**Background**

We make amusement machines in small series and sell them through dealers to arcades, holiday parks and cafés. Dealers ask for a small claw crane machine that two people can play side by side, each paying for and steering their own crane. It should look like a toy house from across a hall.

**Goals**

- Two independent stations, each taking coins and banknotes.
- Each crane lifts prizes of 30 to 80 mm and up to 0.1 kg, and drops them where the player can take them.
- Each claw covers at least 130 x 140 mm. It crosses that field, or rises from the prize bed, in 2.5 s at most.
- A play every 20 s on each station, ten hours a day.
- The operator can set the grip.
- Cash is locked away from the prizes, and no hand can reach the prizes through the outlet.
- A mechanic can take out a crane on site without dismantling the cabinet.

**Constraints**

- 300 machines a year.
- At most 700 mm wide, 550 mm deep (mains lead apart) and 1,750 mm high. At most 75 kg, as two people lift it.
- A player leans on the controls with 250 N. Each prize bed carries 30 N.
- Indoor use, 230 V, 150 W. IEC 60335-2-82 applies. It must stand on a 10 degree slope.
- Coin acceptor: face 64 x 124 mm, opening 42 x 103 mm, four M4 bolts at 50 x 110 mm. Banknote acceptor: mouth 84 x 32 mm. Joystick and button: 24 mm holes. Mains inlet: IEC C14.
- We have sheet metal, welding, painting, machining and wiring shops. Regular suppliers do moulding, casting, woodwork, glass, printing, springs and electronics.

# The design

**What a play asks of the machine**

I allow 0.34 kg for a claw with its own actuator. With a 0.1 kg prize the cord carries 0.44 x 9.81 = 4.3 N, and I size the hoist for 6 N. The hardest load on the structure is the player: 250 N on the front edge of the controls. The hardest on the electrics is the claw's actuator, which works every 20 s.

**Two chambers side by side**

Back-to-back stations would need two chambers of about 300 mm and two consoles of about 150 mm, or 900 mm of depth against 550. Side by side, two chambers 298 mm wide fit in 600 mm. The carriage is 80 mm wide. With the bridge's wheels, plates and switches it leaves 150 mm of travel across, and the 300 mm depth leaves 160 mm front to back.

The cabinet stands on a pedestal that reaches 120 mm further forward, under the consoles, so a leaning player presses down close to the front castors. The rear castors stand 42 mm behind it on outriggers, which are tongues of the pedestal's 3 mm floor. Half the machine's weight on one of them, 324 N at 56 mm, would put 302 MPa into a bare tongue 40 mm wide. Two welded ribs 20 mm high bring that down to 24 MPa. The gable roof, tiles and chimneys give the house look and bring the height to 1,576 mm.

**A steel box that also holds the rails**

Chipboard 18 mm thick weighs about 12.6 kg/m² and would still need metal mounts for the cranes. Steel sheet of 1.2 mm weighs 9.4 kg/m², so cabinet, pedestal and roof are laser-cut, folded and welded DC01, then powder coated. At 300 a year this needs no press tools.

Welding would spoil the gauge of separate rail brackets. Two 2 mm yokes therefore run across both stations, each with all four rail holes from one laser cut. They are also the bridges' hard stops.

**Moving the claw**

Toothed belts would hold position better, but the player steers by eye and the machine only needs to find its ends. A stalled motor on a belt pulley of the wheel's radius would pull 0.32 x 2 x 0.9 / 0.0138 = 42 N on a trapped toy or finger. Rubber-tyred wheels on 8 mm rails slip at about 6 N, so I use those.

Bridge, carriage and hoist each have the same 24 V gearmotor of 0.08 N m and 160 rpm, geared down 18:36.

- Bridge: the motor gives 0.144 / 0.0138 = 10 N, so grip is the limit. Moving about 1.9 kg at 1.2 m/s² takes 2.3 N. Speed is 116 mm/s. One shaft drives both sides, which keeps the bridge square.
- Carriage: with a second gear mesh, 0.144 x 0.9 / 0.010 = 13 N, again above the grip. All four wheels are driven through an idler gear, so the whole weight grips. Speed is 84 mm/s.

The rails are hard-chromed C45. With 10 N in the middle of the 266 mm between the yokes, one sags 0.1 mm.

**A hoist that feels the landing**

The cord winds at 8.6 mm radius, so the motor gives 0.144 / 0.0086 = 17 N against 6 N, at 72 mm/s. On its way the cord passes under a pulley on a pivoted arm. When the claw lands, the arm drops off its switch and the motor stops. Over the chute there is nothing to land on, so the board ends the drop after 1.6 s. Unwinding, the motor nears its free speed of about 213 rpm, so the claw covers the 137 mm to the bed in about 1.4 s.

At the top the claw lifts a sprung tube that presses a switch. A shoulder on the tube then meets a brass guide held in the frame, so a late stop pulls on the frame and not on the switch. The cord's end is sprung and gives 5 mm while the motor runs down. There is no brake: gear friction and the shorted motor hold the claw.

**A grip set by current**

A small motor in the claw would close the fingers to a position. A solenoid closes them with a force that the operator sets with a trimmer. Plunger and pole are conical, because flat faces would start 12 mm apart. I expect 9.5 N open and 14.5 N shut, about a tenth of it at each tip.

The coil takes 36 W for 0.4 s and then 9 W for about 4 s, or 50 J a play. At one play in 20 s that is 2.5 W, against 36 x 0.15 = 5.4 W allowed. A thermal cut-out lies on the winding.

**Keeping hands, prizes and money apart**

The claw parks over a chute at the front left. The outlet is 96 x 92 mm and the chute is wider, so an 80 mm prize passes. The outlet's flap swings inward and, when fully open, meets the lower edge of the chute's back wall, which shuts the way up.

Coins fall into a locked drawer under each acceptor. Both banknote acceptors are fixed to the inside of the locked pedestal door. Prizes are refilled through a 4 mm toughened glass door on clamp hinges.

**A player leaning on the console**

250 N at 152 mm from the front sheet, with the upper screws 86 mm above the console's foot, pulls 250 x 152 / 86 = 442 N, or 221 N on each of two M4 screws. The 1.2 mm front alone would flex, so 2 mm stays behind it lead the pull into the chute's walls. A 2 mm steel deck carries the controls under a 3 mm acrylic top.

**Choosing processes for 300 a year**

- Wheels, spools, pulleys and the bridge's bushes are turned acetal, which runs dry.
- Ten gears a machine make 3,000 a year, enough for moulding in acetal. The webs are thin and the gate stands in a pocket, clear of the running face.
- Brass pinions are hobbed.
- Claw housing, pole and plunger are turned from free-cutting steel, which also carries the flux.
- Carriage covers are mirror-polished stainless, bent in their film.

Motors, switches, coils, supplies, locks, hinges, castors, acceptors and controls are bought.

**Wires that move**

Each station has its own board and 24 V, 75 W supply on a tray under the prize bed. A 7 mm cable hangs in a U from a rear corner to the bridge, a 5.5 mm loop goes on to the carriage, and a coiled lead follows the claw. P-clips and strain-relief bushes take the pull at the ends. Pedestal and service panels have their own earth leads.

**Putting it together and taking a crane out**

Pedestal and cabinet are welded and coated apart, then bolted together through steel spacers that keep the bolts' load off the acrylic light seam. Each crane is built on the bench and held between the yokes while its rails slide in from behind. The roof goes on after that.

On site two 2 mm steel brackets are screwed to the wall, and four nuts near the cabinet's rear corners tie it to them.

For service those nuts come off and the machine rolls forward. The rear panel lifts off, the rail clips come off and the rails slide out backwards. The crane then leaves by its glass door. It is 290 mm long and the opening above the prize guard is 250 x 325 mm, so it must be turned on the way.

**Against the brief**

- Size: met. 624 mm wide with the castor pedals turned outward (600 over the body), 537 deep with the wall brackets (535 without), 1,576 high.
- Mass: about 66 kg by estimate; to be weighed.
- Field: met, 150 x 160 mm.
- Times: 150 / 84 = 1.8 s across and 137 / 72 = 1.9 s up, at rated speed; to be tested.
- Prizes: 30 mm is held, as the shut tips leave about 12 mm, but 80 mm is missed. The open tips reach 37 mm below the spider's screw, so they meet a round 80 mm prize above its middle and can't hook under it. The fingers must become longer and open wider. Lifting 0.1 kg is to be tested, since at 9 W the fingers must hook under a heavy prize. Holding 36 W for the whole 4.4 s would take 158 J and stretch the interval to 29 s. The board therefore limits the hold to 20 W: 36 x 0.4 + 20 x 4 = 94 J, against 5.4 x 20 = 108 J allowed, so the hold may last up to 4.7 s. The lift has to be tested at 20 W.
- Duty: at every grip that can be set the coil stays within its rating, by calculation; wear over ten-hour days is to be tested.
- Two independent stations with coins and banknotes, grip setting and locked cash: met, though the trimmer is behind the rear panel and the wall nuts come off first. I have to ask the buyer if that will do.
- Guarded outlet: missed. The fully open flap shuts the way up, but half open it leaves a way round its edge. A second flap, linked to the first, must shut the chute before an arm gets past; the linkage has to be worked out so that an 80 mm prize still drops, and then tested with a child's arm.
- Console, 250 N: 221 N a screw, or about 470 N on one at the left end of the edge, against about 4 kN for an M4 of class 8.8; stiffness to be tested.
- Prize bed, 30 N: met. Set down in the middle, 30 x 298 / 4 over a 180 mm wide strip of 1.2 mm sheet gives 52 MPa, against at least 140 MPa for DC01.
- Power: about 120 W from both supplies with both coils at full current, which keeps within 150 W if the supplies are at least 80% efficient; input to be measured.
- Slope: to be tested. With both cranes at the back and the rear wheels swivelled forward, the centre of mass is about 780 mm up. With castors under the pedestal itself it would be 145 mm ahead of those wheels, and the machine would stand at 10.5 degrees, with hardly any margin. The outriggers put them 60 mm further back: 205 / 780 gives 14.7 degrees by calculation.
- Backward push: with the rear wheels swivelled forward and no outriggers, about 66 x 9.81 x 0.145 / 1.35 = 70 N at the cabinet's top would tip it. Even on the outriggers 66 x 9.81 x 0.205 / 1.35 = 98 N tips it while it stands free, so it belongs against a wall, and the two brackets tie it there. A push of 250 N puts 125 x 14 / 26.7 = 66 MPa into their feet. A mechanic has to undo them to get behind. A prop for that time is still to be designed.
- Given interfaces: met. Coin opening 42 x 103 mm with M4 holes at 50 x 110 mm, banknote opening 85 x 33 mm, control holes 24.3 mm, C14 inlet.
- Crane removal: to be tried on the first machine.
- IEC 60335-2-82: to be tested. The inlet switch is the only stop, and it is behind the machine; a stop within reach has to be settled before release.
- 300 a year: met by the chosen processes.

The model that follows doesn't have the second flap or the longer, wider-opening fingers yet. I won't release it before both are in.

design.py (build123d, millimetres) builds the pieces and their assembly, and ends with product, the parts list, where each made piece names the folder of its shop programs. Its other words: bodies: what moves as one, the first standing still; joins: how the copies of a body hold; joints: a tree, each at 0 in the pose drawn; stops: copies that meet at the end of a range; cables: drawn only; order: each copy with the way it comes from, and how far; show: about six seconds of the product at work; carries: the load of its use; yearly: how many are made in a year; spec: the ratings, loads, sizes and flows of such a product. Part 1 of 5:

FILE: design.py
"""Twin mini claw crane: two gantry robots in one folded steel cabinet, on a pedestal and under a gable roof."""

import math

from build123d import *


# ---------------------------------------------------------------- sizes
T = 1.2  # cabinet sheet; every bend's inside radius is one thickness
B = 2 * T  # outside radius of its bends
PLATE = 2.0  # gantry plates, lugs and decks
SKIN = 0.8  # polished covers
ACRYLIC = 3.0
WIDTH, DEPTH = 600, 300
INNER = WIDTH / 2 - T
M3_CLEAR, M4_CLEAR, PILOT = 3.4, 4.5, 2.7
BUSH_HOLE, MAINS_BUSH, GROMMET_HOLE = 25, 16, 10  # cable bushes; the largest lets a harness through with its plugs on
DRIVER_HOLE = 10  # for a straight driver
GANTRY_CABLE, LOOP_CABLE, LEAD_D = 7, 5.5, 2.5  # 16 x 0.14 mm2 to the bridge, 10 x 0.14 to the carriage, 2 x 0.14 to the claw
CLAMP_WALL, CLAMP_REACH = 1.2, 9  # P-clips: their band, and from screw to cable
CLINCH = {3: 4.2, 4: 5.4, 6: 8.7}  # holes for self-clinching nuts
STANDOFF = {3: 4.2, 4: 7.1}  # and for self-clinching standoffs, whose heads sink flush into the sheet and aren't drawn

# Pedestal: heights from its underside
CASTOR_H, CASTOR_WHEEL, CASTOR_TRAIL, CASTOR_STEM = 55, 40, 14, 15
FLOOR_T, LUG_T = 3, 4
PED_H, PED_FRONT, SHOULDER = 565, -120, 94
CASTORS = [(x, y) for x in (-272, 272) for y in (-100, 342)]
OUTRIGGER = (40, 362)  # the floor's tongues under the rear castors: their width, and where they end
RIB, RIB_X = (180, 178, 20), [x + dx for x, _ in CASTORS[1::2] for dx in (-16.5, 16.5)]  # their ribs: where they begin, length, height
HAND_HOLD, HAND_SLOT, GRIP_TUBE = (95, 440), (100, 24), (20, 20, 120)
HATCH_X, HATCH_Z, HATCH_GAP, HATCH_RIM = 248, (22, 410), 1.5, 18
HATCH_PIVOT = (238, PED_FRONT + 9)
BACK_X, BACK_Z = 220, (70, 500)
PANEL_RIM, PANEL_LAP, PANEL_LOCK, REAR_HOOK = 12, (28, 10), 13, 8  # rear panels: stiffening rim, lap across and up, lock below the opening's top, depth of the hooks
HATCH_LOCK, HASP_AT = (-222, 218), (-234, 100)
BILL_AT, BILL_MOUTH = [(-98, 314), (98, 314)], (84, 32)
BILL_STUDS = [(x, z) for x in (-52, 52) for z in (-26, 26)]
CAP_AT, CAP_HOLE = (-16, 14), 22  # blanking cap: across, and down the shoulder
SEAM_H, SEAM_BORDER = 10, 26
BOLTS = [(x, y) for x in (-148, 148) for y in (13, DEPTH - 13)]
BOLT_SPACER, BOLT_WASHER = (6.4, 10), 1.6  # the bolts clamp on steel spacers, which keep their load off the acrylic

# Cabinet: heights from its foot, x from the middle of a station
CAB_Z, CAB_H = CASTOR_H + PED_H + SEAM_H, 715
WALL_H = CAB_H - T
STATION_X = (INNER + T / 2) / 2
STATIONS = (-STATION_X, STATION_X)
HALF = STATION_X - T / 2  # half a chamber
DOOR_X, DOOR_Z, REVEAL, DOOR_LIP = 135, (325, 698), 9, (8, 12)
GLASS, DOOR_GAP, BAND_H = 4, 2, 42
TAPE, MIRROR_TAPES = (260, 25, 0.5), (-90, 90)  # foam tape under door band and mirror gives as their acrylic grows with heat
BUFFER, BUFFERS = (5, 1), [(5.2 - DOOR_X, z) for z in (DOOR_Z[0] + 22, DOOR_Z[1] - 22)]
GLASS_Y = REVEAL - BUFFER[1] - GLASS
NOTCH, NOTCH_R = 12, 5  # glass for toughening has round holes, and inside radii above its thickness
HINGE_AT, HINGE_Z, HINGE_H, HINGE_SCREWS = (131, -2), (407, 625), 34, (-10, 10)
DOOR_LOCK, ESCUTCHEON = (-99, 516), 1.5
LOCK_BUSH = (22, 26, 1)  # the hole in the glass, and the flange under the lock's nut
WINDOW_Y, WINDOW_Z, PANE_LAP = (43, 257), (325, 607), 16
PANE_STUDS = [(y, z) for y in (WINDOW_Y[0] - 9, WINDOW_Y[1] + 9) for z in (WINDOW_Z[0] + 30, WINDOW_Z[1] - 30)]
PLAY_Z = 295
MIRROR_Z = (WINDOW_Z[1] + PLAY_Z) / 2 + 10
CHUTE_X, CHUTE_Y, MOUTH_X = (-134, -12), 110, -16
FENCE_H, FENCE_FROM, FENCE_TABS, FENCE_NUT_Z, FENCE_STEP = 86, (-124, 28), (-88, 70), 50, 13
GUARD_X, GUARD_H = (MOUTH_X + ACRYLIC, 132), 70
OUTLET_X, OUTLET_Z = (-113, -17), (25, 117)
FLAP_AXIS, FLAP_DROP, FLAP_HOLES = (T + 2, 124), 110, (-20, 20)
FLAP_X = sum(OUTLET_X) / 2
POCKET_Y, POCKET_Z = 170, FLAP_AXIS[1] + 2  # room for a prize of 80 beyond the flap's sweep
SENSOR_AT, SENSOR_HOLES = (62, 255), (-24, 24)
COIN_X, COIN_Z, COIN_PANEL, COIN_LAP = 77.5, 194, (86, 174), 5
HOOK_X = COIN_PANEL[0] / 2 - COIN_LAP - PLATE / 2 - 0.5  # the hooks centre the panel in its opening
ACCEPTOR_Z, HOOK_DEEP = 180, 3
ACCEPTOR_BOLTS = [(x, z) for x in (-25, 25) for z in (-55, 55)]
DRAWER_X, DRAWER_TOP, DRAWER_GAP, DRAWER_LOCK_Z = (12, 120.5), 82, 1, 55
DRAWER_BOX, DRAWER_PLAY, DRAWER_MID = (90, 130, 68), 0.8, 74  # box
HASP_Z, HASP, HASP_SLOT = 38, (18, 30), 5
COIN_GUIDE, COIN_GUIDE_Y = (20, 50, 48), 62
TUBE_WALL, TUBE_R = 1.5, 2
LOCK_LONG, CAM_LONG, CAM_PLAY, CAM_WASHER = 10, 32, 0.5, (12, 1)
COIN_LOCK_Z = PLAY_Z - T - CAM_LONG - CAM_PLAY  # shut, the cam stands under the play floor and keeps the panel on its hooks
SERVICE_X, SERVICE_Z = 118, (60, 660)
STAY, STAY_X, STAY_Z, STAY_BOLT = (44, 12), (CHUTE_X[0], CHUTE_X[1] + T), 160, 21  # angles behind the console's screws
ROOF_TAB, ROOF_SCREW_Y = (60, 21.5), (16, DEPTH - 16)
INLET_AT, INLET_HOLES, EARTH_AT, MAINS_HOLE = (235, 30), (-30, 30), (180, 30), (252, 40)
HARNESS_HOLE, RISER, FLOOR_HOLE, LAMP_HOLE, STRIP_HOLE = (STAY_X[1] + STAY_BOLT, 202), (133, 282), (-40, 240), (132, 255), (-20, 268)
PLUG_AT, PLUG_BODY, PLUG_HOLES = (132, 530), (24, 30, 16), [(-7, 20), (7, 20)]  # the gantry's plug, in the rear corner
CLAMP_AT = (136, 498)
PANEL_BOND, PEDESTAL_BOND = (-100, 150), (STATIONS[0] + FLOOR_HOLE[0] - 4.2, 535)  # earth studs
BONDS = [EARTH_AT, *((x, EARTH_AT[1]) for x in (PEDESTAL_BOND[0], *(s + PANEL_BOND[0] for s in STATIONS)))]
BRACKET, BRACKET_X, BRACKET_Z, BRACKET_HOLES = (40, 84, 26), (-270, 270), 705, (-12, 12)  # wall brackets: width, reach to the wall, height of a foot
BRACKET_STUDS = [(x + dx, BRACKET_Z - BRACKET[2] / 2) for x in BRACKET_X for dx in BRACKET_HOLES]
TRAY_Y, TRAY_W, TRAY_H, TRAY_FOOT, TRAY_SCREWS = 180, 210, 224, 46, (-70, 70)
BOARD, BOARD_AT, BOARD_POST = (170, 100, 1.6), (0, 168), 10
BOARD_HOLES = [(x * (BOARD[0] / 2 - 5), y * (BOARD[1] / 2 - 5)) for x in (-1, 0, 1) for y in (-1, 1)]
SOCKET_ROW = 41  # the board's sockets stand in an upper and a lower row
SOCKETS = {name: (x, SOCKET_ROW) for name, x in {"lamps": -70, "gantry": -44, "coin": -15.5, "display": 15, "stick": 36, "button": 54.5, "speaker": 67}.items()}
SOCKETS |= {name: (x, -SOCKET_ROW) for name, x in {"tilt": -62, "meters": -42, "supply": -14, "strip": 20, "bill": 40, "sensor": 66}.items()}
SUPPLY, SUPPLY_AT, SUPPLY_HOLES, TILT_AT = (99, 97, 30), (-45, 62), (-27.5, 27.5), (85, 70)
METER, METER_AT, METER_HOLES = (30, 14, 32), [(42, 96), (42, 70)], (-10, 10)  # coins in, prizes out
TURF, PRIZE_D = (122, 14, 272, 15), 64  # turf: half width, front, back, pile
PRIZES = {"Tan prize": [(34, 66), (40, 245)], "Orange prize": [(-45, 160)], "Yellow prize": [(-32, 232), (-98, 212)], "Blue prize": [(98, 96), (104, 226)]}
LAMPS, LAMP_STEM = [(-62, 52), (62, 52)], 10

# Console: from the middle of its lower back edge; the deck's places lie in the sloping top
CONSOLE_X, CONSOLE_Z, CONSOLE, CONSOLE_R, SLOPE = -60, 155, (176, 152, 98), 28, 10
CONSOLE_BOLTS = [(x + STAY_BOLT - CONSOLE_X, z) for x in STAY_X for z in (18, 86)]
DECK_LONG = CONSOLE[1] / math.cos(math.radians(SLOPE))
DECK_SCREWS = [(-80, -12), (80, -12), (-74, -142), (74, -142)]
TOP_SLEEVE, TOP_SLEEVE_H, TOP_SLEEVE_PLAY = (4.2, 6), ACRYLIC + 0.2, 0.4  # the top's screws clamp on steel sleeves that stand just proud of the acrylic
STICK_AT, BUTTON_AT, LCD_AT, LCD_WINDOW = (-48, -81), (32, -114), (32, -50), (68, 38)
STICK_HOLES = [(x, y) for x in (-20, 20) for y in (-42, 42)]
LCD_HOLES = [(x, y) for x in (-35, 35) for y in (-24.5, 24.5)]
CONTROL_HOLE, BALL_Z, STICK_PIVOT, STICK_THROW, BUTTON_PUSH = 24, 45, -16, 9, 3
DUST_BORE, DUST_RING = 20, (40, 1.5)  # the bore clears the lever in the corners of its gate
SPEAKER_AT, SPEAKER_HOLES = (30, -55), (-29, 29)

# Roof: heights from the cabinet's top
PITCH, FASCIA_H, EAVE, TILES, SCALLOP = 38, 87, 20, 7, 14
RISE = math.tan(math.radians(PITCH))
RIDGE_Z = FASCIA_H + DEPTH / 2 * RISE
RAFTER = (DEPTH / 2 + EAVE) / math.cos(math.radians(PITCH))
TILE_PITCH = WIDTH / TILES
GABLE_WINDOW = (76, 42, 84, 92, 138, 8)  # width, sill, transom, spring, crown, mullion
CHIMNEY, CHIMNEY_Y, CHIMNEY_TOP, COWL = 45, 100, 230, (50, 23, 60)  # cowl: top, skirt, its angle

# Gearing, alike on all three axes
MODULE, PINION_Z, GEAR_Z, BACKLASH = 0.8, 18, 36, 0.08
MESH, GEAR_MESH = MODULE * (PINION_Z + GEAR_Z) / 2, MODULE * GEAR_Z
GEAR_GAP, GEAR_HUB, GEAR_W, PINION_GAP, PINION_W = 1.2, 1, 6, 2, 5.6
MOTOR_D, MOTOR_L, MOTOR_SHAFT, MOTOR_HOLES, MOTOR_BOSS = 25, 52, 12, (-8.5, 8.5), 7.2  # 25GA-370 with a gearbox 21 long
MOTOR_NM, MOTOR_STALL_NM, MOTOR_RPM, MESH_YIELD = 0.08, 0.32, 160, 0.9
SHAFT, SHAFT_PLAY, FLAT, FLAT_PLAY, CLIP_GROOVE, CLIP_W = 6, 0.05, 2.25, 0.03, 4, 0.8
ROD, TREAD, WHEEL_D, WHEEL_W, TYRE = 8, 20, 25, 10, (22, 3)
TYRE_SEAT, DRIVE_W = TYRE[0] + 0.8, 8.6  # the O-ring is stretched on
INSERT, INSERT_SEAT, INSERT_PROUD = (16, 2), 16.4, 0.4  # an O-ring in the groove of each carriage wheel grips the rod
SWITCH, SWITCH_HOLES, SWITCH_BASE = (20, 10, 6.5), (-4.75, 4.75), 7.5
SWITCH_OUT, LEVER_AT, LEVER_L, LEVER_SWING = 0.5, (-6.3, -1.3), 14.5, 11  # a switch trips 0.8 before its stop; its lever is bent to set it

# Bridge: from the front of its end plates, at the rails' height
RAIL_Z, LUG_Y, Y_TRAVEL = 654, 24, 160
GUIDE_L, GUIDE_SEAT, BRIDGE_X, BRIDGE_L, BRIDGE_Z = 12, 12, 126, 94, (-50, 34)
BRIDGE_Y = LUG_Y + GUIDE_L
RAIL_X = BRIDGE_X + GEAR_GAP + GEAR_W + DRIVE_W / 2
LUGS_Y = (LUG_Y - PLATE / 2, BRIDGE_Y + BRIDGE_L + Y_TRAVEL + PLATE / 2)
LUG_Z, LUG_REACH, LUG_HALVED = (-12, 36, 50), 23, 20  # foot, underside and top of the bar; inboard of the rail; where it is halved with the partition
RAIL_END, RAIL_CLIP, RAIL_HOLE = 4, 6, 10  # a rail's length beyond its lugs, its E-clips, and its way out through the back
TYRE_R = TYRE[0] / 2 + TYRE[1] - 0.2  # under the bridge's weight
DRIVE_AT, IDLER_AT, ROD_Z = (18, ROD / 2 + TYRE_R), (76, (ROD + TREAD) / 2), -27
BRIDGE_MOTOR = (DRIVE_AT[0] + MESH, DRIVE_AT[1])
KEEPER, GUIDE_BORE, BEARING_SEAT, BEARING_L = (19.5, 12), ROD + 2, 10, 5  # bush and notch stay clear of the rail while the tyre gives
BEARING_HOLES = (-8.5, 8.5)
SPIGOT, ROD_WASHER = (6, PLATE - 0.2), 0.8
HOOD_SCREWS, HOOD_Y = [(9, 16), (9, 64)], (-3, 76)
Y_SWITCH_Z, X_SWITCH_Y, JUNCTION_AT, JUNCTION_HOLES, BRIDGE_HOLE = 24, (42, 80), (50, -14), (-11, 11), (55, 22)
BRIDGE_CLAMPS, BUMPER, BUMPER_AT = [(29, -36), (48, -36)], 1.5, (58, -42)

# Carriage: from the front face of its frame, at the axles' height
PARK_X, FRAME_Y, X_TRAVEL = -67.5, 74, 150
AXLE_Z = RAIL_Z + ROD_Z + (ROD + TREAD) / 2
BOX_X, BOX_Y, BOX_SEAM, BOX_TOP, FRAME_Z = 40, (-35, 61), -10, -19, (-76, 12)
POST_L, BUSH_SEAT, BUSH_FLANGE = 20, 8, 1
BACK_Y = 2 * PLATE + POST_L
ROD_Y = (-27, BACK_Y + GEAR_GAP + WHEEL_W / 2)
AXLES = [(-24, 0), (24, 0)]
POSTS, SIDE_SCREWS, FLOOR_SCREWS = [(0, 5), (-30, -15), (30, -23)], [(28, -42), (28, -66)], [(-30, -23.5), (11, -24.5)]
IDLER = (0, -math.sqrt(GEAR_MESH**2 - AXLES[1][0] ** 2))
TRAVERSE_MOTOR = (-12, IDLER[1] - math.sqrt(MESH**2 - 12**2))
SPOOL_AT, SPOOL_CORE, SPOOL_D, SPOOL_W = (23, -39), 16, 23, 10
HOIST_MOTOR = (SPOOL_AT[0] - 4, SPOOL_AT[1] - math.sqrt(MESH**2 - 4**2))
CORD, CORD_Y, Z_TRAVEL = 1.2, -18.5, 160
PULLEY_R, PULLEY_D, PULLEY_W, PIN, PIN_PLAY = 5, 13, 5, 4.5, 0.08
PULLEY_AT, ARM_PIVOT, ARM_PULLEY, ARM_Y, ARM_HALF = (PULLEY_R, -35), (-30, -67), (21, -63), -11, 4
ARM_STOP, ARM_HEEL, HUB_SEAT, HUB_L, HUB_HEAD = (8.5, -53.5), 30, 6.5, 9, (7.8, 0.7)
SHELF_X, SHELF_Y, LEAD_HOLE, WIRE_HOLE = (-34, 15), -29.5, (-20, -21.5), (-28.5, -47)
HOIST_SWITCH, SWITCH_SPACER = (-12, -58), 8
BLOCK_AT, BLOCK_HOLES, BLOCK_H, CABLE_HOLE = (-12, -65), (-11, 11), 8, (-26, 44)
STOP_Z, STOP_TRAVEL, STOP_GUIDE, STOP_DISC = -90, 3, (9.4, 10), (18, 2)

# Claw: from the top of its cap
CAN_D, CAN_WAIST, CAN_BORE, CAN_Z, CAN_FLOOR = 30, 29, 26, (-58.9, -5), 4
CAP_D, CAP_H, CAP_SCREW_Z, LEAD_Z = 33, 14, -9.5, -16.6
COIL_H, CORE_D, SHANK_D, STEM_D, AIR_GAP, GRIP_STROKE, SPRING_SEAT = 33, 12, 10, 6, 0.5, 11.5, 12.5
CONE, CONE_PLAY, POLE_H, POLE_NECK = (6.5, 10.8, 10), 0.2, 8, 14  # the plunger's cone (tip, root, length) evens its pull over the stroke
CUP_POCKET, CUP_GIVE = (8.2, 15), 5  # the cord's end is sprung, and gives while the hoist runs down after its top switch
CUT_OUT, CUT_OUT_R = (13.5, 2.4, 5.4), 8
LINER, STOP_WASHER, GAP_WASHER, EYELET = (11, 15, 0.5), 2, 1.6, (4, 10, 1)  # liner and eyelet: body, flange and its height
GAP_WASHER_D = 18  # it takes the blow of the shutting claw on the housing's floor, well outside the liner's hole
COIL_Z = CAN_Z[0] + CAN_FLOOR + LINER[2] + STOP_WASHER
POLE_Z, SPIDER_H, SPIDER_HOLE = -22.5, 8, 4.2
CORE_TOP = POLE_Z - AIR_GAP - GRIP_STROKE
RING_D, RING_H, LUG_W, LINK_T, RIVET, JOINT_PLAY, RING_SCREW = 35, 8, 4, 1.5, 2, 0.1, 2.5
LINK_TOP, KNUCKLE, FINGER_ROOT = (21.5, -31), (23.5, -64), (11, -76)
FINGER_BOW, FINGER_TIP = (41, -85), (41, -119)  # the fingers are cut from plate, square in section
FINGER_ANGLES, CAN_TURN = (10, 130, 250), 35

X, Y, Z = Vector(1, 0, 0), Vector(0, 1, 0), Vector(0, 0, 1)
CUT = Mode.SUBTRACT


# ---------------------------------------------------------------- features
def front(y):
    """Sketch plane in x and z; a sheet on it grows toward the player."""
    return Plane.XZ.offset(-y)


def side(x):
    """Sketch plane in y and z; a sheet on it grows to the right."""
    return Plane.YZ.offset(x)


def level(z):
    return Plane.XY.offset(z)


def span(x0, x1, y0, y1, r=0, mode=Mode.ADD):
    with Locations(((x0 + x1) / 2, (y0 + y1) / 2)):
        RectangleRounded(abs(x1 - x0), abs(y1 - y0), r, mode=mode) if r else Rectangle(abs(x1 - x0), abs(y1 - y0), mode=mode)


def window(at, w, h, r=0, mode=CUT):
    span(at[0] - w / 2, at[0] + w / 2, at[1] - h / 2, at[1] + h / 2, r, mode)


def rounds(points, d, mode=CUT):
    with Locations(*points):
        Circle(d / 2, mode=mode)


def outline(*points, mode=Mode.ADD):
    """A polygon; a third number rounds that corner."""
    area = sum(a[0] * b[1] - b[0] * a[1] for a, b in zip(points, points[1:] + points[:1]))
    face = Face(Wire.make_polygon([p[:2] for p in (points if area > 0 else points[::-1])]))
    for x, y, r in (p for p in points if len(p) == 3):
        face = face.fillet_2d(r, [face.vertices().sort_by_distance((x, y, 0))[0]])
    add(face, mode=mode)


def around(at, offsets):
    return [(at[0] + a, at[1] + b) for a, b in offsets]


def lock_face(at=(0, 0), grow=0.0):
    """Cam lock standard: 19 across, 16 over the flats."""
    disc = Face(Wire.make_circle(9.5 + grow))
    return disc.intersect(Face.make_rect(16 + 2 * grow, 30)).faces()[0].moved(Location(at))


def fold(plane, edge, at, lo, hi, angle, t=T, r=None):
    """Bends the sheet's N, E, S or W edge toward the plane's normal, and gives the plane of what follows: y runs on from the bend."""
    r = r or t
    out = {"N": plane.y_dir, "E": plane.x_dir, "S": -plane.y_dir, "W": -plane.x_dir}[edge]
    root = Plane(plane.origin + out * (at if edge in "NE" else -at), out.cross(plane.z_dir), plane.z_dir)
    lo, hi = (lo, hi) if edge in "NW" else (-hi, -lo)
    section = Face(Wire.make_polygon([root.from_local_coords(p) for p in ((lo, 0, 0), (hi, 0, 0), (hi, 0, t), (lo, 0, t))]))
    lift = t + r if angle > 0 else -r
    revolve(section, Axis(root.from_local_coords((0, 0, lift)), root.x_dir * math.copysign(1, angle)), abs(angle))
    return Plane(root.location * Location((0, 0, lift), (angle, 0, 0)) * Location((0, 0, -lift)))


def flange(plane, edge, at, lo, hi, angle, leg, t=T, r=None):
    """A bend and the straight leg after it."""
    after = fold(plane, edge, at, lo, hi, angle, t, r)
    middle = (lo + hi) / 2 * (1 if edge in "NW" else -1)
    extrude(after.location * Face.make_rect(hi - lo, leg).moved(Location((middle, leg / 2))), t, dir=after.z_dir)
    return after


def setback(angle, radius=B):
    return radius * math.tan(math.radians(angle) / 2)


def drill(points, axis, d, depth=10, mode=CUT):
    """Round holes (or bosses), each centred on its point."""
    with Locations(*[Plane(p, z_dir=axis).location for p in points]):
        Cylinder(d / 2, depth, mode=mode)


def block(x0, x1, y0, y1, z0, z1, mode=Mode.ADD):
    with Locations(((x0 + x1) / 2, (y0 + y1) / 2, (z0 + z1) / 2)):
        Box(abs(x1 - x0), abs(y1 - y0), abs(z1 - z0), mode=mode)


def barrel(d, z0, z1, at=(0, 0), mode=Mode.ADD):
    drill([(*at, (z0 + z1) / 2)], Z, d, abs(z1 - z0), mode)


def lathe(*points, mode=Mode.ADD):
    """Revolves a half section of (diameter, z) corners about z."""
    revolve(Face(Wire.make_polygon([(d / 2, 0, z) for d, z in points])), Axis.Z, mode=mode)


def recess(root, z0, z1):
    lathe((root, z0), (root + 40, z0), (root + 40, z1), (root, z1), mode=CUT)


def round_groove(root, r, z):
    with Locations((0, 0, z)):
        Torus(root / 2 + r, r, mode=CUT)


def teeth(count):
    """Involute spur outline with a tooth on +x."""
    pitch, angle = MODULE * count / 2, math.radians(20)
    base, tip, root = pitch * math.cos(angle), pitch + MODULE, pitch - 1.25 * MODULE
    roll = lambda r: math.tan(math.acos(min(base / r, 1))) - math.acos(min(base / r, 1))
    half = lambda r: (math.pi * MODULE / 2 - BACKLASH) / (2 * pitch) + roll(pitch) - roll(r)
    point = lambda r, a: Vector(r * math.cos(a), r * math.sin(a))
    edges, step, low = [], 2 * math.pi / count, max(base, root)
    for mid in (k * step for k in range(count)):
        for way in (-1, 1):
            edges.append(Edge.make_three_point_arc(*(point(r, mid + way * half(r)) for r in (low, pitch, tip))))
            edges.append(Edge.make_line(point(root, mid + way * half(low)), point(low, mid + way * half(low))))
        edges.append(Edge.make_three_point_arc(point(tip, mid - half(tip)), point(tip, mid), point(tip, mid + half(tip))))
        edges.append(Edge.make_three_point_arc(point(root, mid + half(low)), point(root, mid + step / 2), point(root, mid + step - half(low))))
    face = Face(Wire(edges))
    return face if face.normal_at().Z > 0 else -face


# ---------------------------------------------------------------- pedestal
SHOULDER_PLANE = Plane((0, PED_FRONT + SHOULDER, PED_H), X, (0, -1, 1))


def make_pedestal_front():
    knee, slope = PED_H - SHOULDER - setback(45), SHOULDER * math.sqrt(2) - 2 * setback(45)
    face = front(PED_FRONT + T)
    with BuildPart() as part:
        with BuildSketch(face):
            span(-INNER, INNER, 0, knee)
            span(-HATCH_X, HATCH_X, *HATCH_Z, 2, CUT)
        extrude(amount=T)
        shoulder = flange(face, "N", knee, -INNER, INNER, -45, slope)
        flange(shoulder, "N", slope, -INNER, INNER, -45, DEPTH - PED_FRONT - SHOULDER - setback(45))
        drill([(*p, PED_H) for p in BOLTS], Z, 7)
        drill([(x + FLOOR_HOLE[0], FLOOR_HOLE[1], PED_H) for x in STATIONS], Z, BUSH_HOLE)
        drill([SHOULDER_PLANE.from_local_coords((CAP_AT[0], -CAP_AT[1]))], SHOULDER_PLANE.z_dir, CAP_HOLE)
    return part.part


def make_pedestal_side():
    with BuildPart() as part:
        with BuildSketch(side(0)):
            outline((PED_FRONT, 0), (DEPTH, 0), (DEPTH, PED_H), (PED_FRONT + SHOULDER, PED_H, B), (PED_FRONT, PED_H - SHOULDER, B))
            window(HAND_HOLD, *HAND_SLOT, 11)
        extrude(amount=T)
    return part.part


def square_tube(w, h, length):
    with BuildPart() as part:
        with BuildSketch():
            RectangleRounded(w, h, TUBE_R)
            offset(amount=-TUBE_WALL, mode=CUT)
        extrude(amount=length)
    return part.part


def make_hand_grip():
    """Lies over a hand hold, so that the fingers lift on no raw edge."""
    return square_tube(*GRIP_TUBE)


def make_pedestal_back():
    with BuildPart() as part:
        with BuildSketch(front(0)):
            span(-INNER, INNER, 0, PED_H - T)
            span(-BACK_X, BACK_X, *BACK_Z, 0, CUT)
            rounds([PEDESTAL_BOND], 4)
            for x, _ in CASTORS[1::2]:
                span(x - OUTRIGGER[0] / 2 - 0.1, x + OUTRIGGER[0] / 2 + 0.1, -1, FLOOR_T + 0.1, 0, CUT)
            for x in RIB_X:
                span(x - FLOOR_T / 2 - 0.1, x + FLOOR_T / 2 + 0.1, -1, FLOOR_T + RIB[2], 0, CUT)
        extrude(amount=T)
    return part.part


def rear_panel(half, z0, z1):
    """Laps over an opening. It hangs on two hooks, a cam lock holds its top, and its rims keep its sides from being prised out."""
    face, x, low, high = front(T), half + PANEL_LAP[0] - B, z0 - PANEL_LAP[1], z1 + PANEL_LAP[1]
    with BuildSketch(face) as blank:
        span(-x, x, low, high)
        add(lock_face((0, z1 - PANEL_LOCK), 0.15), mode=CUT)
    with BuildPart() as part:
        extrude(blank.sketch, T)
        for edge, at in (("W", -x), ("E", x)):
            flange(face, edge, at, low, high, -90, PANEL_RIM - B)
    return part.part


def make_back_panel():
    return rear_panel(BACK_X, *BACK_Z)


def make_rear_hook():
    """Hangs a rear panel on the lower edge of its opening."""
    with BuildPart() as part:
        with BuildSketch(side(-PLATE / 2)):
            outline((0, 0), (T + 0.6, 0), (T + 1.6, -REAR_HOOK), (10, -REAR_HOOK, 2), (10, 16, 4), (0, 32))
        extrude(amount=PLATE)
    return part.part


def make_pedestal_floor():
    with BuildPart() as part:
        with BuildSketch():
            span(-INNER, INNER, PED_FRONT + T, DEPTH - T)
            for x, _ in CASTORS[1::2]:
                span(x - OUTRIGGER[0] / 2, x + OUTRIGGER[0] / 2, DEPTH - 20, OUTRIGGER[1], 4)
            rounds(CASTORS, 10.5)
        extrude(amount=FLOOR_T)
    return part.part


def make_outrigger_rib():
    """Stiffens a tongue of the floor, and runs on through the pedestal's back."""
    with BuildPart() as part:
        with BuildSketch(side(-FLOOR_T / 2)):
            outline((0, 0), (RIB[1], 0), (RIB[1], RIB[2], 6), (0, RIB[2], 6))
        extrude(amount=FLOOR_T)
    return part.part


def make_pedestal_door():
    x, z0, z1 = HATCH_X - HATCH_GAP, HATCH_Z[0] + HATCH_GAP, HATCH_Z[1] - HATCH_GAP
    face = front(T)
    with BuildPart() as part:
        with BuildSketch(face):
            span(-x, x, z0 + B, z1 - B)
            add(lock_face(HATCH_LOCK, 0.15), mode=CUT)
            window(HASP_AT, HASP_SLOT, HASP[1] + 4, 1)
            for at in BILL_AT:
                window(at, BILL_MOUTH[0] + 1, BILL_MOUTH[1] + 1, 1)
                rounds(around(at, BILL_STUDS), 4)
        extrude(amount=T)
        flange(face, "N", z1 - B, -x, x, -90, HATCH_RIM - B)
        flange(face, "S", z0 + B, -x, x, -90, HATCH_RIM - B)
        drill([(HATCH_PIVOT[0], HATCH_PIVOT[1] - PED_FRONT, z) for z in (z0, z1)], Z, 6.2)
    return part.part


def make_door_lug():
    with BuildPart() as part:
        with BuildSketch():
            outline((-14, PED_FRONT + T - HATCH_PIVOT[1]), (14, PED_FRONT + T - HATCH_PIVOT[1]), (14, 9, 4), (-14, 9, 4))
            rounds([(0, 0)], 4)
        extrude(amount=LUG_T)
    return part.part


def make_door_stop():
    with BuildPart() as part:
        with BuildSketch():
            outline((-24, 0), (12, 0), (12, 24, 4), (0, 24, 4))
        extrude(amount=3)
    return part.part


def make_door_hasp():
    """The padlock eye stands out through the door."""
    face = front(T)
    with BuildPart() as part:
        with BuildSketch(face):
            span(-34, -B - 1, -HASP[1] / 2, HASP[1] / 2)
        extrude(amount=T)
        eye = fold(face, "E", -B - 1, -HASP[1] / 2, HASP[1] / 2, 90)
        with BuildSketch(eye):
            outline((-HASP[1] / 2, 0), (HASP[1] / 2, 0), (HASP[1] / 2, HASP[0], 10), (-HASP[1] / 2, HASP[0], 10))
            window((0, HASP[0] / 2 + 1), 18, 8, 3.9)
        extrude(amount=T)
    return part.part


def make_light_frame():
    with BuildPart() as part:
        with BuildSketch():
            span(-WIDTH / 2, WIDTH / 2, 0, DEPTH, B)
            span(SEAM_BORDER - WIDTH / 2, WIDTH / 2 - SEAM_BORDER, SEAM_BORDER, DEPTH - SEAM_BORDER, 12, CUT)
            rounds(BOLTS, BOLT_SPACER[1] + 1)
        extrude(amount=SEAM_H)
    return part.part


# ---------------------------------------------------------------- cabinet
def make_cabinet_shell():
    """Front and both sides in one sheet."""
    face, x = front(T), WIDTH / 2 - B
    with BuildPart() as part:
        with BuildSketch(face):
            span(-x, x, 0, WALL_H - B)
            for s in STATIONS:
                span(s - DOOR_X, s + DOOR_X, *DOOR_Z, 0, CUT)
                span(s + OUTLET_X[0], s + OUTLET_X[1], *OUTLET_Z, 8, CUT)
                window((s + COIN_X, COIN_Z), COIN_PANEL[0] - 2 * COIN_LAP, COIN_PANEL[1] - 2 * COIN_LAP)
                span(s + DRAWER_X[0], s + DRAWER_X[1], -10, DRAWER_TOP, 4, CUT)
                rounds(around((s + CONSOLE_X, CONSOLE_Z), CONSOLE_BOLTS), M4_CLEAR)
                rounds(around((s, 0), [HARNESS_HOLE]), BUSH_HOLE)
                rounds([(s + FLAP_X + dx, FLAP_AXIS[1] + 11) for dx in FLAP_HOLES], 3)
        extrude(amount=T)
        with BuildSketch(fold(face, "N", WALL_H - B, -x, x, -90)):
            span(-x, x, 0, 10)
            for s in STATIONS:
                span(s - ROOF_TAB[0] / 2, s + ROOF_TAB[0] / 2, 0, ROOF_TAB[1] - B, 4)
        extrude(amount=T)
        for edge, at in (("W", -x), ("E", x)):
            flange(face, edge, at, 0, WALL_H - B, -90, DEPTH - B)
            block(at + math.copysign(T, at), at + math.copysign(B, at), B, DEPTH, WALL_H - B, WALL_H)
        with BuildSketch(side(0)):
            span(*WINDOW_Y, *WINDOW_Z, 8)
            rounds(PANE_STUDS, 3, Mode.ADD)
        extrude(amount=WIDTH, both=True, mode=CUT)
        drill([(s, ROOF_SCREW_Y[0], WALL_H) for s in STATIONS], Z, 4)
    return part.part


CORNER_STUDS = [*around(PLUG_AT, PLUG_HOLES), CLAMP_AT]
HINGE_HOLES = [(HINGE_AT[0] - 1, z + dz) for z in HINGE_Z for dz in HINGE_SCREWS]


def make_cabinet_back():
    face = front(0)
    with BuildPart() as part:
        with BuildSketch(face):
            span(-INNER, INNER, 0, WALL_H)
            window(INLET_AT, 47.2, 28.2)  # IEC 60320 C14 inlet with switch and fuse
            rounds(BONDS + BRACKET_STUDS, 4)
            rounds([(INLET_AT[0] + x, INLET_AT[1]) for x in INLET_HOLES], PILOT)
            for s in STATIONS:
                span(s - SERVICE_X, s + SERVICE_X, *SERVICE_Z, 0, CUT)
                rounds(around((s, 0), HINGE_HOLES), DRIVER_HOLE)
                rounds(around((s, 0), CORNER_STUDS), 3)
                rounds([(s + way * RAIL_X, RAIL_Z) for way in (-1, 1)], RAIL_HOLE)
                window((s, WALL_H), ROOF_TAB[0] + 3, 2 * B)
                for way in (-1, 1):
                    window((s + way * (ROOF_TAB[0] + 1.5) / 2, WALL_H), 1.5, 2 * B + 3)
        extrude(amount=T)
        for s in STATIONS:
            flange(face, "N", WALL_H - B, s - ROOF_TAB[0] / 2, s + ROOF_TAB[0] / 2, 90, ROOF_TAB[1] - B)
        drill([(s, ROOF_SCREW_Y[1] - DEPTH, WALL_H) for s in STATIONS], Z, 4)
    return part.part


def make_cabinet_floor():
    with BuildPart() as part:
        with BuildSketch():
            span(-INNER, INNER, T, DEPTH - T, 2)
            rounds(BOLTS, CLINCH[6])
            rounds([(STATIONS[0] + STRIP_HOLE[0], STRIP_HOLE[1])], GROMMET_HOLE)
            for s in STATIONS:
                rounds(around((s, 0), [FLOOR_HOLE]), BUSH_HOLE)
                rounds([(s + x, TRAY_Y + TRAY_FOOT - 9) for x in TRAY_SCREWS], PILOT)
        extrude(amount=T)
    return part.part


def make_partition():
    with BuildPart() as part:
        with BuildSketch(side(-T / 2)):
            outline((T, T), (DEPTH - T, T), (DEPTH - T, WALL_H - T), (T, WALL_H - T, 2))
            span(*WINDOW_Y, *WINDOW_Z, 8, CUT)
            rounds(PANE_STUDS, 3)
            rounds([MAINS_HOLE], MAINS_BUSH)
            for y in LUGS_Y:
                span(y - PLATE / 2 - 0.1, y + PLATE / 2 + 0.1, RAIL_Z + LUG_HALVED, CAB_H, 0, CUT)
        extrude(amount=T)
    return part.part


def make_door_frame():
    """The reveal round a door, and the lip that the glass shuts on."""
    face, x, z = front(REVEAL + T), DOOR_X - T, (DOOR_Z[1] - DOOR_Z[0]) / 2 - T
    with BuildPart() as part:
        with BuildSketch(face):
            span(-x, x, -z, z)
            span(DOOR_LIP[0] - DOOR_X, DOOR_X - DOOR_LIP[1], DOOR_LIP[0] - z - T, z + T - DOOR_LIP[0], 1, CUT)
            rounds(around((0, -sum(DOOR_Z) / 2), HINGE_HOLES), M3_CLEAR)
        extrude(amount=T)
        for edge, at, half in (("N", z, x), ("S", -z, x), ("E", x, z), ("W", -x, z)):
            flange(face, edge, at, -half, half, 90, REVEAL - B)
    return part.part


def make_play_floor():
    """Two tongues from the chute's mouth are bent up to carry the fence."""
    face, tongue = level(-T), FENCE_NUT_Z + 8 - T
    back, right = CHUTE_Y + T, MOUTH_X + T
    with BuildPart() as part:
        with BuildSketch(face):
            span(-HALF, HALF, T, DEPTH - T, 2)
            span(CHUTE_X[0], MOUTH_X, -5, CHUTE_Y, 0, CUT)
            window((FENCE_TABS[0], CHUTE_Y), 19, 2 * T)
            window((MOUTH_X, FENCE_TABS[1]), 2 * T, 19)
            for way in (-1, 1):
                window((FENCE_TABS[0] + way * 8.75, CHUTE_Y), 1.5, 2 * T + 3)
                window((MOUTH_X, FENCE_TABS[1] + way * 8.75), 2 * T + 3, 1.5)
            rounds([RISER], BUSH_HOLE)
        extrude(amount=T)
        flange(face, "S", back, FENCE_TABS[0] - 8, FENCE_TABS[0] + 8, 90, tongue)
        flange(face, "W", right, FENCE_TABS[1] - 8, FENCE_TABS[1] + 8, 90, tongue)
        drill([(FENCE_TABS[0], CHUTE_Y, FENCE_NUT_Z)], Y, CLINCH[4])
        drill([(MOUTH_X, FENCE_TABS[1], FENCE_NUT_Z)], X, CLINCH[4])
    return part.part


CHUTE_BENDS = (("W", CHUTE_X[0] + T), ("E", CHUTE_X[1] - T))


def make_chute():
    """Its back ends over the pocket; the open flap meets that edge and shuts the way up."""
    face, top = front(CHUTE_Y + T), PLAY_Z - T
    with BuildPart() as part:
        with BuildSketch(face):
            span(CHUTE_X[0] + T, CHUTE_X[1] - T, POCKET_Z, top)
        extrude(amount=T)
        for (edge, at), x in zip(CHUTE_BENDS, (CHUTE_X[0] - T, CHUTE_X[1])):
            fold(face, edge, at, POCKET_Z, top, 90)
            block(x, x + T, T, CHUTE_Y - T, T, top)
        drill([(CHUTE_X[0], SENSOR_AT[0] + dy, SENSOR_AT[1]) for dy in SENSOR_HOLES], X, CLINCH[3])
        drill([(CHUTE_X[0], *SENSOR_AT)], X, 8)
        drill([(CHUTE_X[1], SENSOR_AT[0] + dy, SENSOR_AT[1]) for dy in SENSOR_HOLES], X, DRIVER_HOLE)
        drill([(CONSOLE_X + x, CHUTE_Y, CONSOLE_Z + z) for x, z in CONSOLE_BOLTS[:2]], Y, DRIVER_HOLE)
        drill([(FLAP_X + dx, CHUTE_Y, FLAP_AXIS[1] + 11) for dx in FLAP_HOLES], Y, DRIVER_HOLE)
    return part.part


def make_console_stay():
    """Backs the front sheet, and leads the pull of a console's screws into a wall of the chute."""
    face, x, top = front(PLATE), STAY[0] - 2 * PLATE, PLAY_Z - T
    with BuildPart() as part:
        with BuildSketch(face):
            span(0, x, STAY_Z, top)
            rounds([(STAY_BOLT, CONSOLE_Z + z) for _, z in CONSOLE_BOLTS[:2]], M4_CLEAR)
            rounds([(STAY_BOLT, HARNESS_HOLE[1])], BUSH_HOLE + 3)
        extrude(amount=PLATE)
        flange(face, "E", x, STAY_Z, top, -90, STAY[1] - 2 * PLATE, PLATE)
    return part.part


def make_prize_pocket():
    """The flap pushes the prize in here, and swings on over it."""
    face, top = front(POCKET_Y + T), POCKET_Z - T
    with BuildPart() as part:
        with BuildSketch(face):
            span(CHUTE_X[0] + T, CHUTE_X[1] - T, T, top)
        extrude(amount=T)
        flange(face, "N", top, CHUTE_X[0] + T, CHUTE_X[1] - T, 90, POCKET_Y - CHUTE_Y - B)
        for edge, at in CHUTE_BENDS:
            flange(face, edge, at, T, top, 90, POCKET_Y - CHUTE_Y)
    return part.part


SLEEVE_HALF, SLEEVE_H = DRAWER_BOX[0] / 2 + DRAWER_PLAY, DRAWER_BOX[2] + DRAWER_PLAY + T


def make_drawer_sleeve():
    """Guides the cash drawer; its left wall runs on through the drawer's front as a padlock eye."""
    face, x = level(SLEEVE_H), SLEEVE_HALF - T
    with BuildPart() as part:
        with BuildSketch(face):
            span(-x, x, 0, DRAWER_BOX[1] + 2)
            window((COIN_X - DRAWER_MID, 0), 66, 40, 3)
            window((COIN_X - DRAWER_MID, COIN_GUIDE_Y), COIN_GUIDE[0] - 3, COIN_GUIDE[1] - 3, 1)
        extrude(amount=T)
        for edge, at in (("W", -x), ("E", x)):
            flange(face, edge, at, 0, DRAWER_BOX[1] + 2, -90, SLEEVE_H - T)
        with BuildSketch(side(-SLEEVE_HALF - T)):
            low, high = (HASP_Z - T + way * HASP[1] / 2 for way in (-1, 1))
            outline((0, low), (0, high), (-HASP[0] - T, high, 10), (-HASP[0] - T, low, 10))
            window((-HASP[0] / 2 - T - 1, HASP_Z - T), 8, 18, 3.9)
        extrude(amount=T)
    return part.part


def make_coin_guide():
    return square_tube(*COIN_GUIDE)


def make_rail_lug():
    """One cut across both stations sets the gauge of all rails. It is also the bridges' hard stop, and strikes their limit switches."""
    foot, under, top = LUG_Z
    with BuildPart() as part:
        with BuildSketch(front(PLATE / 2)):
            span(-INNER, INNER, foot, top)
            for s in STATIONS:
                span(s - RAIL_X + LUG_REACH, s + RAIL_X - LUG_REACH, foot - 10, under, 4, CUT)
                rounds([(s + way * RAIL_X, 0.1) for way in (-1, 1)], ROD + 0.2)
            span(-T / 2 - 0.1, T / 2 + 0.1, foot, LUG_HALVED, 0, CUT)
        extrude(amount=PLATE)
    return part.part


def make_service_panel():
    with BuildPart() as part:
        add(rear_panel(SERVICE_X, *SERVICE_Z))
        with BuildSketch(front(T)):
            rounds([PANEL_BOND], 4, Mode.ADD)
            for z in (90, 100, 110, 230, 240, 250):  # vents over the supply and the board
                for x in (-60, 0, 60):
                    window((x, z), 48, 3, 1.4, Mode.ADD)
        extrude(amount=T, mode=CUT)
    return part.part


def make_wall_bracket():
    """From the cabinet's back. The slots in its wall foot take up an uneven floor."""
    wide, reach, foot = BRACKET
    face, x, bend = level(0), wide / 2, 2 * PLATE
    with BuildPart() as part:
        with BuildSketch(face):
            span(-x, x, bend, reach - bend)
        extrude(amount=PLATE)
        flange(face, "S", bend, -x, x, -90, foot - bend, PLATE)
        flange(face, "N", reach - bend, -x, x, 90, foot - bend, PLATE)
        drill([(dx, 0, -foot / 2) for dx in BRACKET_HOLES], Y, M4_CLEAR)
        with BuildSketch(front(reach)):
            for dx in BRACKET_HOLES:
                window((dx, foot / 2 + PLATE), 6, 12, 2.9, Mode.ADD)
        extrude(amount=PLATE, mode=CUT)
    return part.part


def make_mirror():
    with BuildPart() as part:
        with BuildSketch(front(0)):
            RectangleRounded(2 * SERVICE_X - 6, WINDOW_Z[1] - PLAY_Z - 10, 4)
        extrude(amount=2)
    return part.part


def make_pane():
    with BuildPart() as part:
        with BuildSketch(side(0)):
            span(WINDOW_Y[0] - PANE_LAP, WINDOW_Y[1] + PANE_LAP, WINDOW_Z[0] - 10, WINDOW_Z[1] + 10, 3)
            rounds(PANE_STUDS, 4.5)
        extrude(amount=ACRYLIC)
    return part.part


def make_glazing_strip():
    with BuildPart() as part:
        with BuildSketch(side(0)):
            span(-7, 7, WINDOW_Z[0] - 10, WINDOW_Z[1] + 10, 2)
            rounds([(0, z) for _, z in PANE_STUDS[:2]], M3_CLEAR)
        extrude(amount=T)
    return part.part


def make_fence():
    """Hot-bent guard round the chute; the rows of holes set its height."""
    face, corner = front(CHUTE_Y + ACRYLIC), MOUTH_X - ACRYLIC
    with BuildPart() as part:
        with BuildSketch(face):
            outline((corner, 1.5), (corner, FENCE_H), (FENCE_FROM[0], FENCE_H, 6), (FENCE_FROM[0], 1.5))
            rounds([(FENCE_TABS[0], FENCE_NUT_Z - n * FENCE_STEP) for n in range(3)], M4_CLEAR)
        extrude(amount=ACRYLIC)
        fold(face, "E", corner, 1.5, FENCE_H, 90, ACRYLIC)
        with BuildSketch(side(MOUTH_X)):
            outline((CHUTE_Y - ACRYLIC, 1.5), (CHUTE_Y - ACRYLIC, FENCE_H), (FENCE_FROM[1], FENCE_H, 6), (FENCE_FROM[1], 1.5))
            rounds([(FENCE_TABS[1], FENCE_NUT_Z - n * FENCE_STEP) for n in range(3)], M4_CLEAR)
        extrude(amount=ACRYLIC)
    return part.part


def make_front_guard():
    """Stands behind the door's lip, and keeps the prizes in when the door is open."""
    with BuildPart() as part:
        with BuildSketch(front(ACRYLIC)):
            outline((GUARD_X[0], 0), (GUARD_X[1], 0), (GUARD_X[1], GUARD_H, 3), (GUARD_X[0], GUARD_H, 3))
        extrude(amount=ACRYLIC)
    return part.part


def make_prize_flap():
    """From its hinge's axis."""
    with BuildPart() as part:
        with BuildSketch(front(2)):
            span(-51, 51, -FLAP_DROP, -3, 4)
            rounds([(x, -11) for x in FLAP_HOLES], M3_CLEAR)
        extrude(amount=ACRYLIC)
    return part.part


def make_door_band():
    with BuildPart() as part:
        with BuildSketch(front(0)):
            span(DOOR_GAP - DOOR_X, HINGE_AT[0], -BAND_H, 0)
        extrude(amount=1)
    return part.part


def make_escutcheon():
    with BuildPart() as part:
        with BuildSketch(front(0)):
            Circle(16.5)
            span(DOOR_GAP - DOOR_X - DOOR_LOCK[0], 0, -16.5, 16.5)
            add(lock_face(grow=0.15), mode=CUT)
        extrude(amount=ESCUTCHEON)
    return part.part


def make_coin_panel():
    with BuildPart() as part:
        with BuildSketch(front(0)):
            RectangleRounded(*COIN_PANEL, 1.5)
            window((0, ACCEPTOR_Z - COIN_Z), 42, 103, 1)  # front-entry coin acceptor
            rounds(around((0, ACCEPTOR_Z - COIN_Z), ACCEPTOR_BOLTS), M4_CLEAR)
            add(lock_face((0, COIN_LOCK_Z - COIN_Z), 0.15), mode=CUT)
        extrude(amount=T)
    return part.part


def make_panel_hook():
    """Hangs the coin panel on the lower edge of its opening."""
    with BuildPart() as part:
        with BuildSketch(side(-PLATE / 2)):
            outline((0, 0), (T + 0.6, 0), (T + 1.2, -HOOK_DEEP), (7, -HOOK_DEEP, 1), (7, 12, 3), (0, 16))
        extrude(amount=PLATE)
    return part.part


def make_drawer_front():
    with BuildPart() as part:
        with BuildSketch(front(T)):
            span(DRAWER_X[0] + DRAWER_GAP - DRAWER_MID, DRAWER_X[1] - DRAWER_GAP - DRAWER_MID, T + 0.5, DRAWER_TOP - DRAWER_GAP, 3)
            add(lock_face((COIN_X - DRAWER_MID, DRAWER_LOCK_Z), 0.15), mode=CUT)
            window((-SLEEVE_HALF - T / 2, HASP_Z), HASP_SLOT, HASP[1] + 4, 1)
        extrude(amount=T)
    return part.part


def make_drawer_box():
    face, x, back = level(0), DRAWER_BOX[0] / 2 - B, DRAWER_BOX[1] - B
    with BuildPart() as part:
        with BuildSketch(face):
            span(-x, x, 0, back)
        extrude(amount=T)
        flange(face, "N", back, -x, x, 90, 38)
        for edge, at in (("W", -x), ("E", x)):
            flange(face, edge, at, 0, back, 90, DRAWER_BOX[2] - B)
    return part.part


def make_tray():
    """Carries a station's supply and board."""
    face = front(T)
    with BuildPart() as part:
        with BuildSketch(face):
            outline((-TRAY_W / 2, B), (TRAY_W / 2, B), (TRAY_W / 2, TRAY_H, 5), (-TRAY_W / 2, TRAY_H, 5))
            rounds(around(BOARD_AT, BOARD_HOLES), STANDOFF[3])
            rounds([(SUPPLY_AT[0] + dx, SUPPLY_AT[1]) for dx in SUPPLY_HOLES], M3_CLEAR)
            rounds([(x + dx, z) for x, z in METER_AT for dx in METER_HOLES], M3_CLEAR)
            rounds([(TILT_AT[0], TILT_AT[1] + 20)], PILOT)
        extrude(amount=T)
        flange(face, "S", B, -TRAY_W / 2, TRAY_W / 2, -90, TRAY_FOOT - B)
        drill([(x, TRAY_FOOT - 9, 0) for x in TRAY_SCREWS], Z, 4)
    return part.part


def make_main_board():
    with BuildPart() as part:
        with BuildSketch():
            Rectangle(*BOARD[:2])
            rounds(BOARD_HOLES, 3.2)
        extrude(amount=BOARD[2])
    return part.part


# ---------------------------------------------------------------- console
DECK = Plane(Location((0, 0, CONSOLE[2]), (SLOPE, 0, 0)))


def console_outline(inset, long, back):
    x = CONSOLE[0] / 2 - inset
    outline((-x, -back), (x, -back), (x, inset - long, CONSOLE_R - inset), (-x, inset - long, CONSOLE_R - inset))


def make_console_wall():
    face, x = front(T - CONSOLE[1]), CONSOLE[0] / 2 - CONSOLE_R
    with BuildPart() as part:
        with BuildSketch(face):
            span(-x, x, 0, CONSOLE[2])
        extrude(amount=T)
        for edge, at in (("W", -x), ("E", x)):
            flange(face, edge, at, 0, CONSOLE[2], -90, CONSOLE[1] - CONSOLE_R, r=CONSOLE_R - T)
        split(bisect_by=DECK.offset(-0.3), keep=Keep.BOTTOM)
    return part.part

def make_console_pan():
    """Floor and back of the console."""
    face, x = level(0), CONSOLE[0] / 2 - T
    with BuildPart() as part:
        with BuildSketch(face):
            console_outline(T, CONSOLE[1], B)
            rounds([(SPEAKER_AT[0] + dx, SPEAKER_AT[1]) for dx in SPEAKER_HOLES], M3_CLEAR)
            with Locations(SPEAKER_AT), GridLocations(8, 8, 4, 4):
                Circle(2, mode=CUT)
        extrude(amount=T)
        flange(face, "N", -B, -x, x, 90, CONSOLE[2] - B - 0.5)
        drill([(x, 0, z) for x, z in CONSOLE_BOLTS], Y, CLINCH[4])
        drill([(HARNESS_HOLE[0] - CONSOLE_X, 0, HARNESS_HOLE[1] - CONSOLE_Z)], Y, BUSH_HOLE + 2)
    return part.part


def make_console_rim():
    with BuildPart() as part:
        with BuildSketch():
            x = CONSOLE[0] / 2 - T
            outline((-x, -2), (x, -2), (x, 1 - DECK_LONG, CONSOLE_R), (-x, 1 - DECK_LONG, CONSOLE_R))
            span(5 - x, x - 5, -135, -19, 6, CUT)
            rounds(DECK_SCREWS, CLINCH[4])
        extrude(amount=PLATE)
    return part.part


def make_console_deck():
    with BuildPart() as part:
        with BuildSketch():
            console_outline(T + 0.6, DECK_LONG, 2.2)
            rounds([STICK_AT, BUTTON_AT], CONTROL_HOLE + 0.3)
            window(LCD_AT, *LCD_WINDOW, 1)
            rounds(DECK_SCREWS, M4_CLEAR)
            rounds(around(STICK_AT, STICK_HOLES) + around(LCD_AT, LCD_HOLES), 3)
        extrude(amount=PLATE)
    return part.part


def make_console_top():
    with BuildPart() as part:
        with BuildSketch():
            console_outline(0, DECK_LONG, 0.3)
            rounds([STICK_AT, BUTTON_AT], CONTROL_HOLE + 0.3)
            window(LCD_AT, *LCD_WINDOW, 1)
            rounds(DECK_SCREWS, TOP_SLEEVE[1] + TOP_SLEEVE_PLAY)
        extrude(amount=ACRYLIC)
    return part.part


# ---------------------------------------------------------------- roof
def make_ceiling():
    with BuildPart() as part:
        with BuildSketch():
            span(-WIDTH / 2, WIDTH / 2, 0, DEPTH, B)
            for s in STATIONS:
                rounds([(s, y) for y in ROOF_SCREW_Y], 4)
                rounds(around((s, 0), LAMPS), 10.5)
                rounds(around((s, 0), [LAMP_HOLE]), BUSH_HOLE)
        extrude(amount=T)
    return part.part


def make_fascia():
    face = front(T)
    with BuildPart() as part:
        with BuildSketch(face):
            span(-INNER, INNER, B, FASCIA_H)
        extrude(amount=T)
        flange(face, "S", B, -INNER, INNER, -90, ROOF_TAB[1] - B)
        drill([(s, ROOF_SCREW_Y[0], 0) for s in STATIONS], Z, PILOT)
    return part.part


def make_gable():
    w, sill, transom, spring, crown, bar = GABLE_WINDOW
    with BuildPart() as part:
        with BuildSketch(side(-T / 2)):
            outline((-DEPTH / 2, 0), (DEPTH / 2, 0), (DEPTH / 2, FASCIA_H), (0, RIDGE_Z, T), (-DEPTH / 2, FASCIA_H))
            for way in (-1, 1):
                span(way * bar / 2, way * w / 2, sill, transom, 0, CUT)
                with BuildLine():
                    Polyline((way * bar / 2, crown), (way * bar / 2, spring), (way * w / 2, spring))
                    RadiusArc((way * w / 2, spring), (way * bar / 2, crown), -way * 52)
                make_face(mode=CUT)
        extrude(amount=T)
    return part.part


def make_gable_pane():
    with BuildPart() as part:
        with BuildSketch(side(0)):
            span(-GABLE_WINDOW[0] / 2 - 12, GABLE_WINDOW[0] / 2 + 12, GABLE_WINDOW[1] - 12, GABLE_WINDOW[4] + 12, 4)
        extrude(amount=ACRYLIC)
    return part.part


def roof_slope(r):
    """The front slope's plane, with y = 0 where a ridge bend of inside radius r begins; the origin is the sharp ridge under the roof sheet."""
    return Plane(Location((0, 0, 0), (PITCH, 0, 0)) * Location((0, -T * RISE, r - T)))


def make_roof_sheet():
    face, leg = roof_slope(T), RAFTER - T * RISE
    with BuildPart() as part:
        far = fold(face, "N", 0, -WIDTH / 2, WIDTH / 2, -2 * PITCH)
        for plane, eave in ((face, -leg), (far, leg)):
            with BuildSketch(plane):
                outline((-WIDTH / 2, 0), (WIDTH / 2, 0), (WIDTH / 2, eave, 4), (-WIDTH / 2, eave, 4))
            extrude(amount=T, dir=plane.z_dir)
    return part.part


def make_tile():
    face, x, leg = roof_slope(B), TILE_PITCH / 2 - 0.25, RAFTER - T * RISE - 1
    with BuildPart() as part:
        far = fold(face, "N", 0, -x, x, -2 * PITCH, r=B)
        for plane, way in ((face, -1), (far, 1)):
            with BuildSketch(plane):
                with BuildLine():
                    Polyline((-x, way * (leg - SCALLOP)), (-x, 0), (x, 0), (x, way * (leg - SCALLOP)))
                    ThreePointArc((x, way * (leg - SCALLOP)), (0, way * leg), (-x, way * (leg - SCALLOP)))
                make_face()
            extrude(amount=T, dir=plane.z_dir)
    return part.part


CHIMNEY_Z = FASCIA_H + CHIMNEY_Y * RISE + B / math.cos(math.radians(PITCH))


def make_chimney():
    with BuildPart() as part:
        with BuildSketch(level(-CHIMNEY)):
            RectangleRounded(CHIMNEY, CHIMNEY, TUBE_R)
            offset(amount=-TUBE_WALL, mode=CUT)
        extrude(amount=CHIMNEY + CHIMNEY_TOP - CHIMNEY_Z)
        split(bisect_by=Plane(Rot(PITCH, 0, 0)))
    return part.part


def make_chimney_cowl():
    top, skirt, angle = COWL
    x = top / 2 - setback(angle)
    flare = skirt * math.cos(math.radians(angle))
    with BuildPart() as part:
        with BuildSketch():
            Rectangle(2 * x, 2 * x)
        extrude(amount=T)
        for edge, at in (("N", x), ("E", x), ("S", -x), ("W", -x)):
            with BuildSketch(fold(Plane.XY, edge, at, -x, x, -angle)):
                outline((-x, 0), (x, 0), (x + flare + 0.6, skirt), (-x - flare - 0.6, skirt))
            extrude(amount=T)
    return part.part


# ---------------------------------------------------------------- bridge
CROSS_RODS = [(FRAME_Y - BRIDGE_Y + y, ROD_Z) for y in ROD_Y]
PB = 2 * PLATE  # outside radius of a plate's bends


def end_plate(way, top):
    """What both end plates have; way is the side that the rail lies on, and x = 0 the outer face."""
    face, rail = side(-PLATE if way > 0 else 0), way * (RAIL_X - BRIDGE_X)
    block(0, -way * PLATE, PB, BRIDGE_L - PB, BRIDGE_Z[0] + PB, top)
    flange(face, "W", PB, -KEEPER[1], KEEPER[1], way * 90, KEEPER[0] - PLATE, PLATE)
    flange(face, "E", BRIDGE_L - PB, -KEEPER[1], KEEPER[1], way * 90, KEEPER[0] - PLATE, PLATE)
    drill([(rail, 0, 0)], Y, GUIDE_SEAT)
    drill([(rail, BRIDGE_L, 0)], Y, GUIDE_BORE)
    block(rail, rail + way * 20, BRIDGE_L - 5, BRIDGE_L + 5, -GUIDE_BORE / 2, GUIDE_BORE / 2, CUT)
    drill([(0, *p) for p in CROSS_RODS], X, SPIGOT[0] + 0.2)
    drill([(0, *DRIVE_AT)], X, BEARING_SEAT)
    drill([(0, *IDLER_AT)], X, CLINCH[4])
    return face


X_STOP = BRIDGE_X + PARK_X - BOX_X  # from the left plate's outer face to the parked carriage
LEFT_SWITCH_HOLES = [(X_STOP - SWITCH_OUT - SWITCH_BASE, X_SWITCH_Y[0] + d) for d in SWITCH_HOLES]
RIGHT_SWITCH_HOLES = [(SWITCH_OUT + SWITCH_BASE - PLATE - BUMPER, X_SWITCH_Y[1] + d) for d in SWITCH_HOLES]
Y_SWITCHES = ((-GUIDE_L, -1), (BRIDGE_L, 1))
BEARING_SCREWS = [(DRIVE_AT[0] + d, DRIVE_AT[1]) for d in BEARING_HOLES]
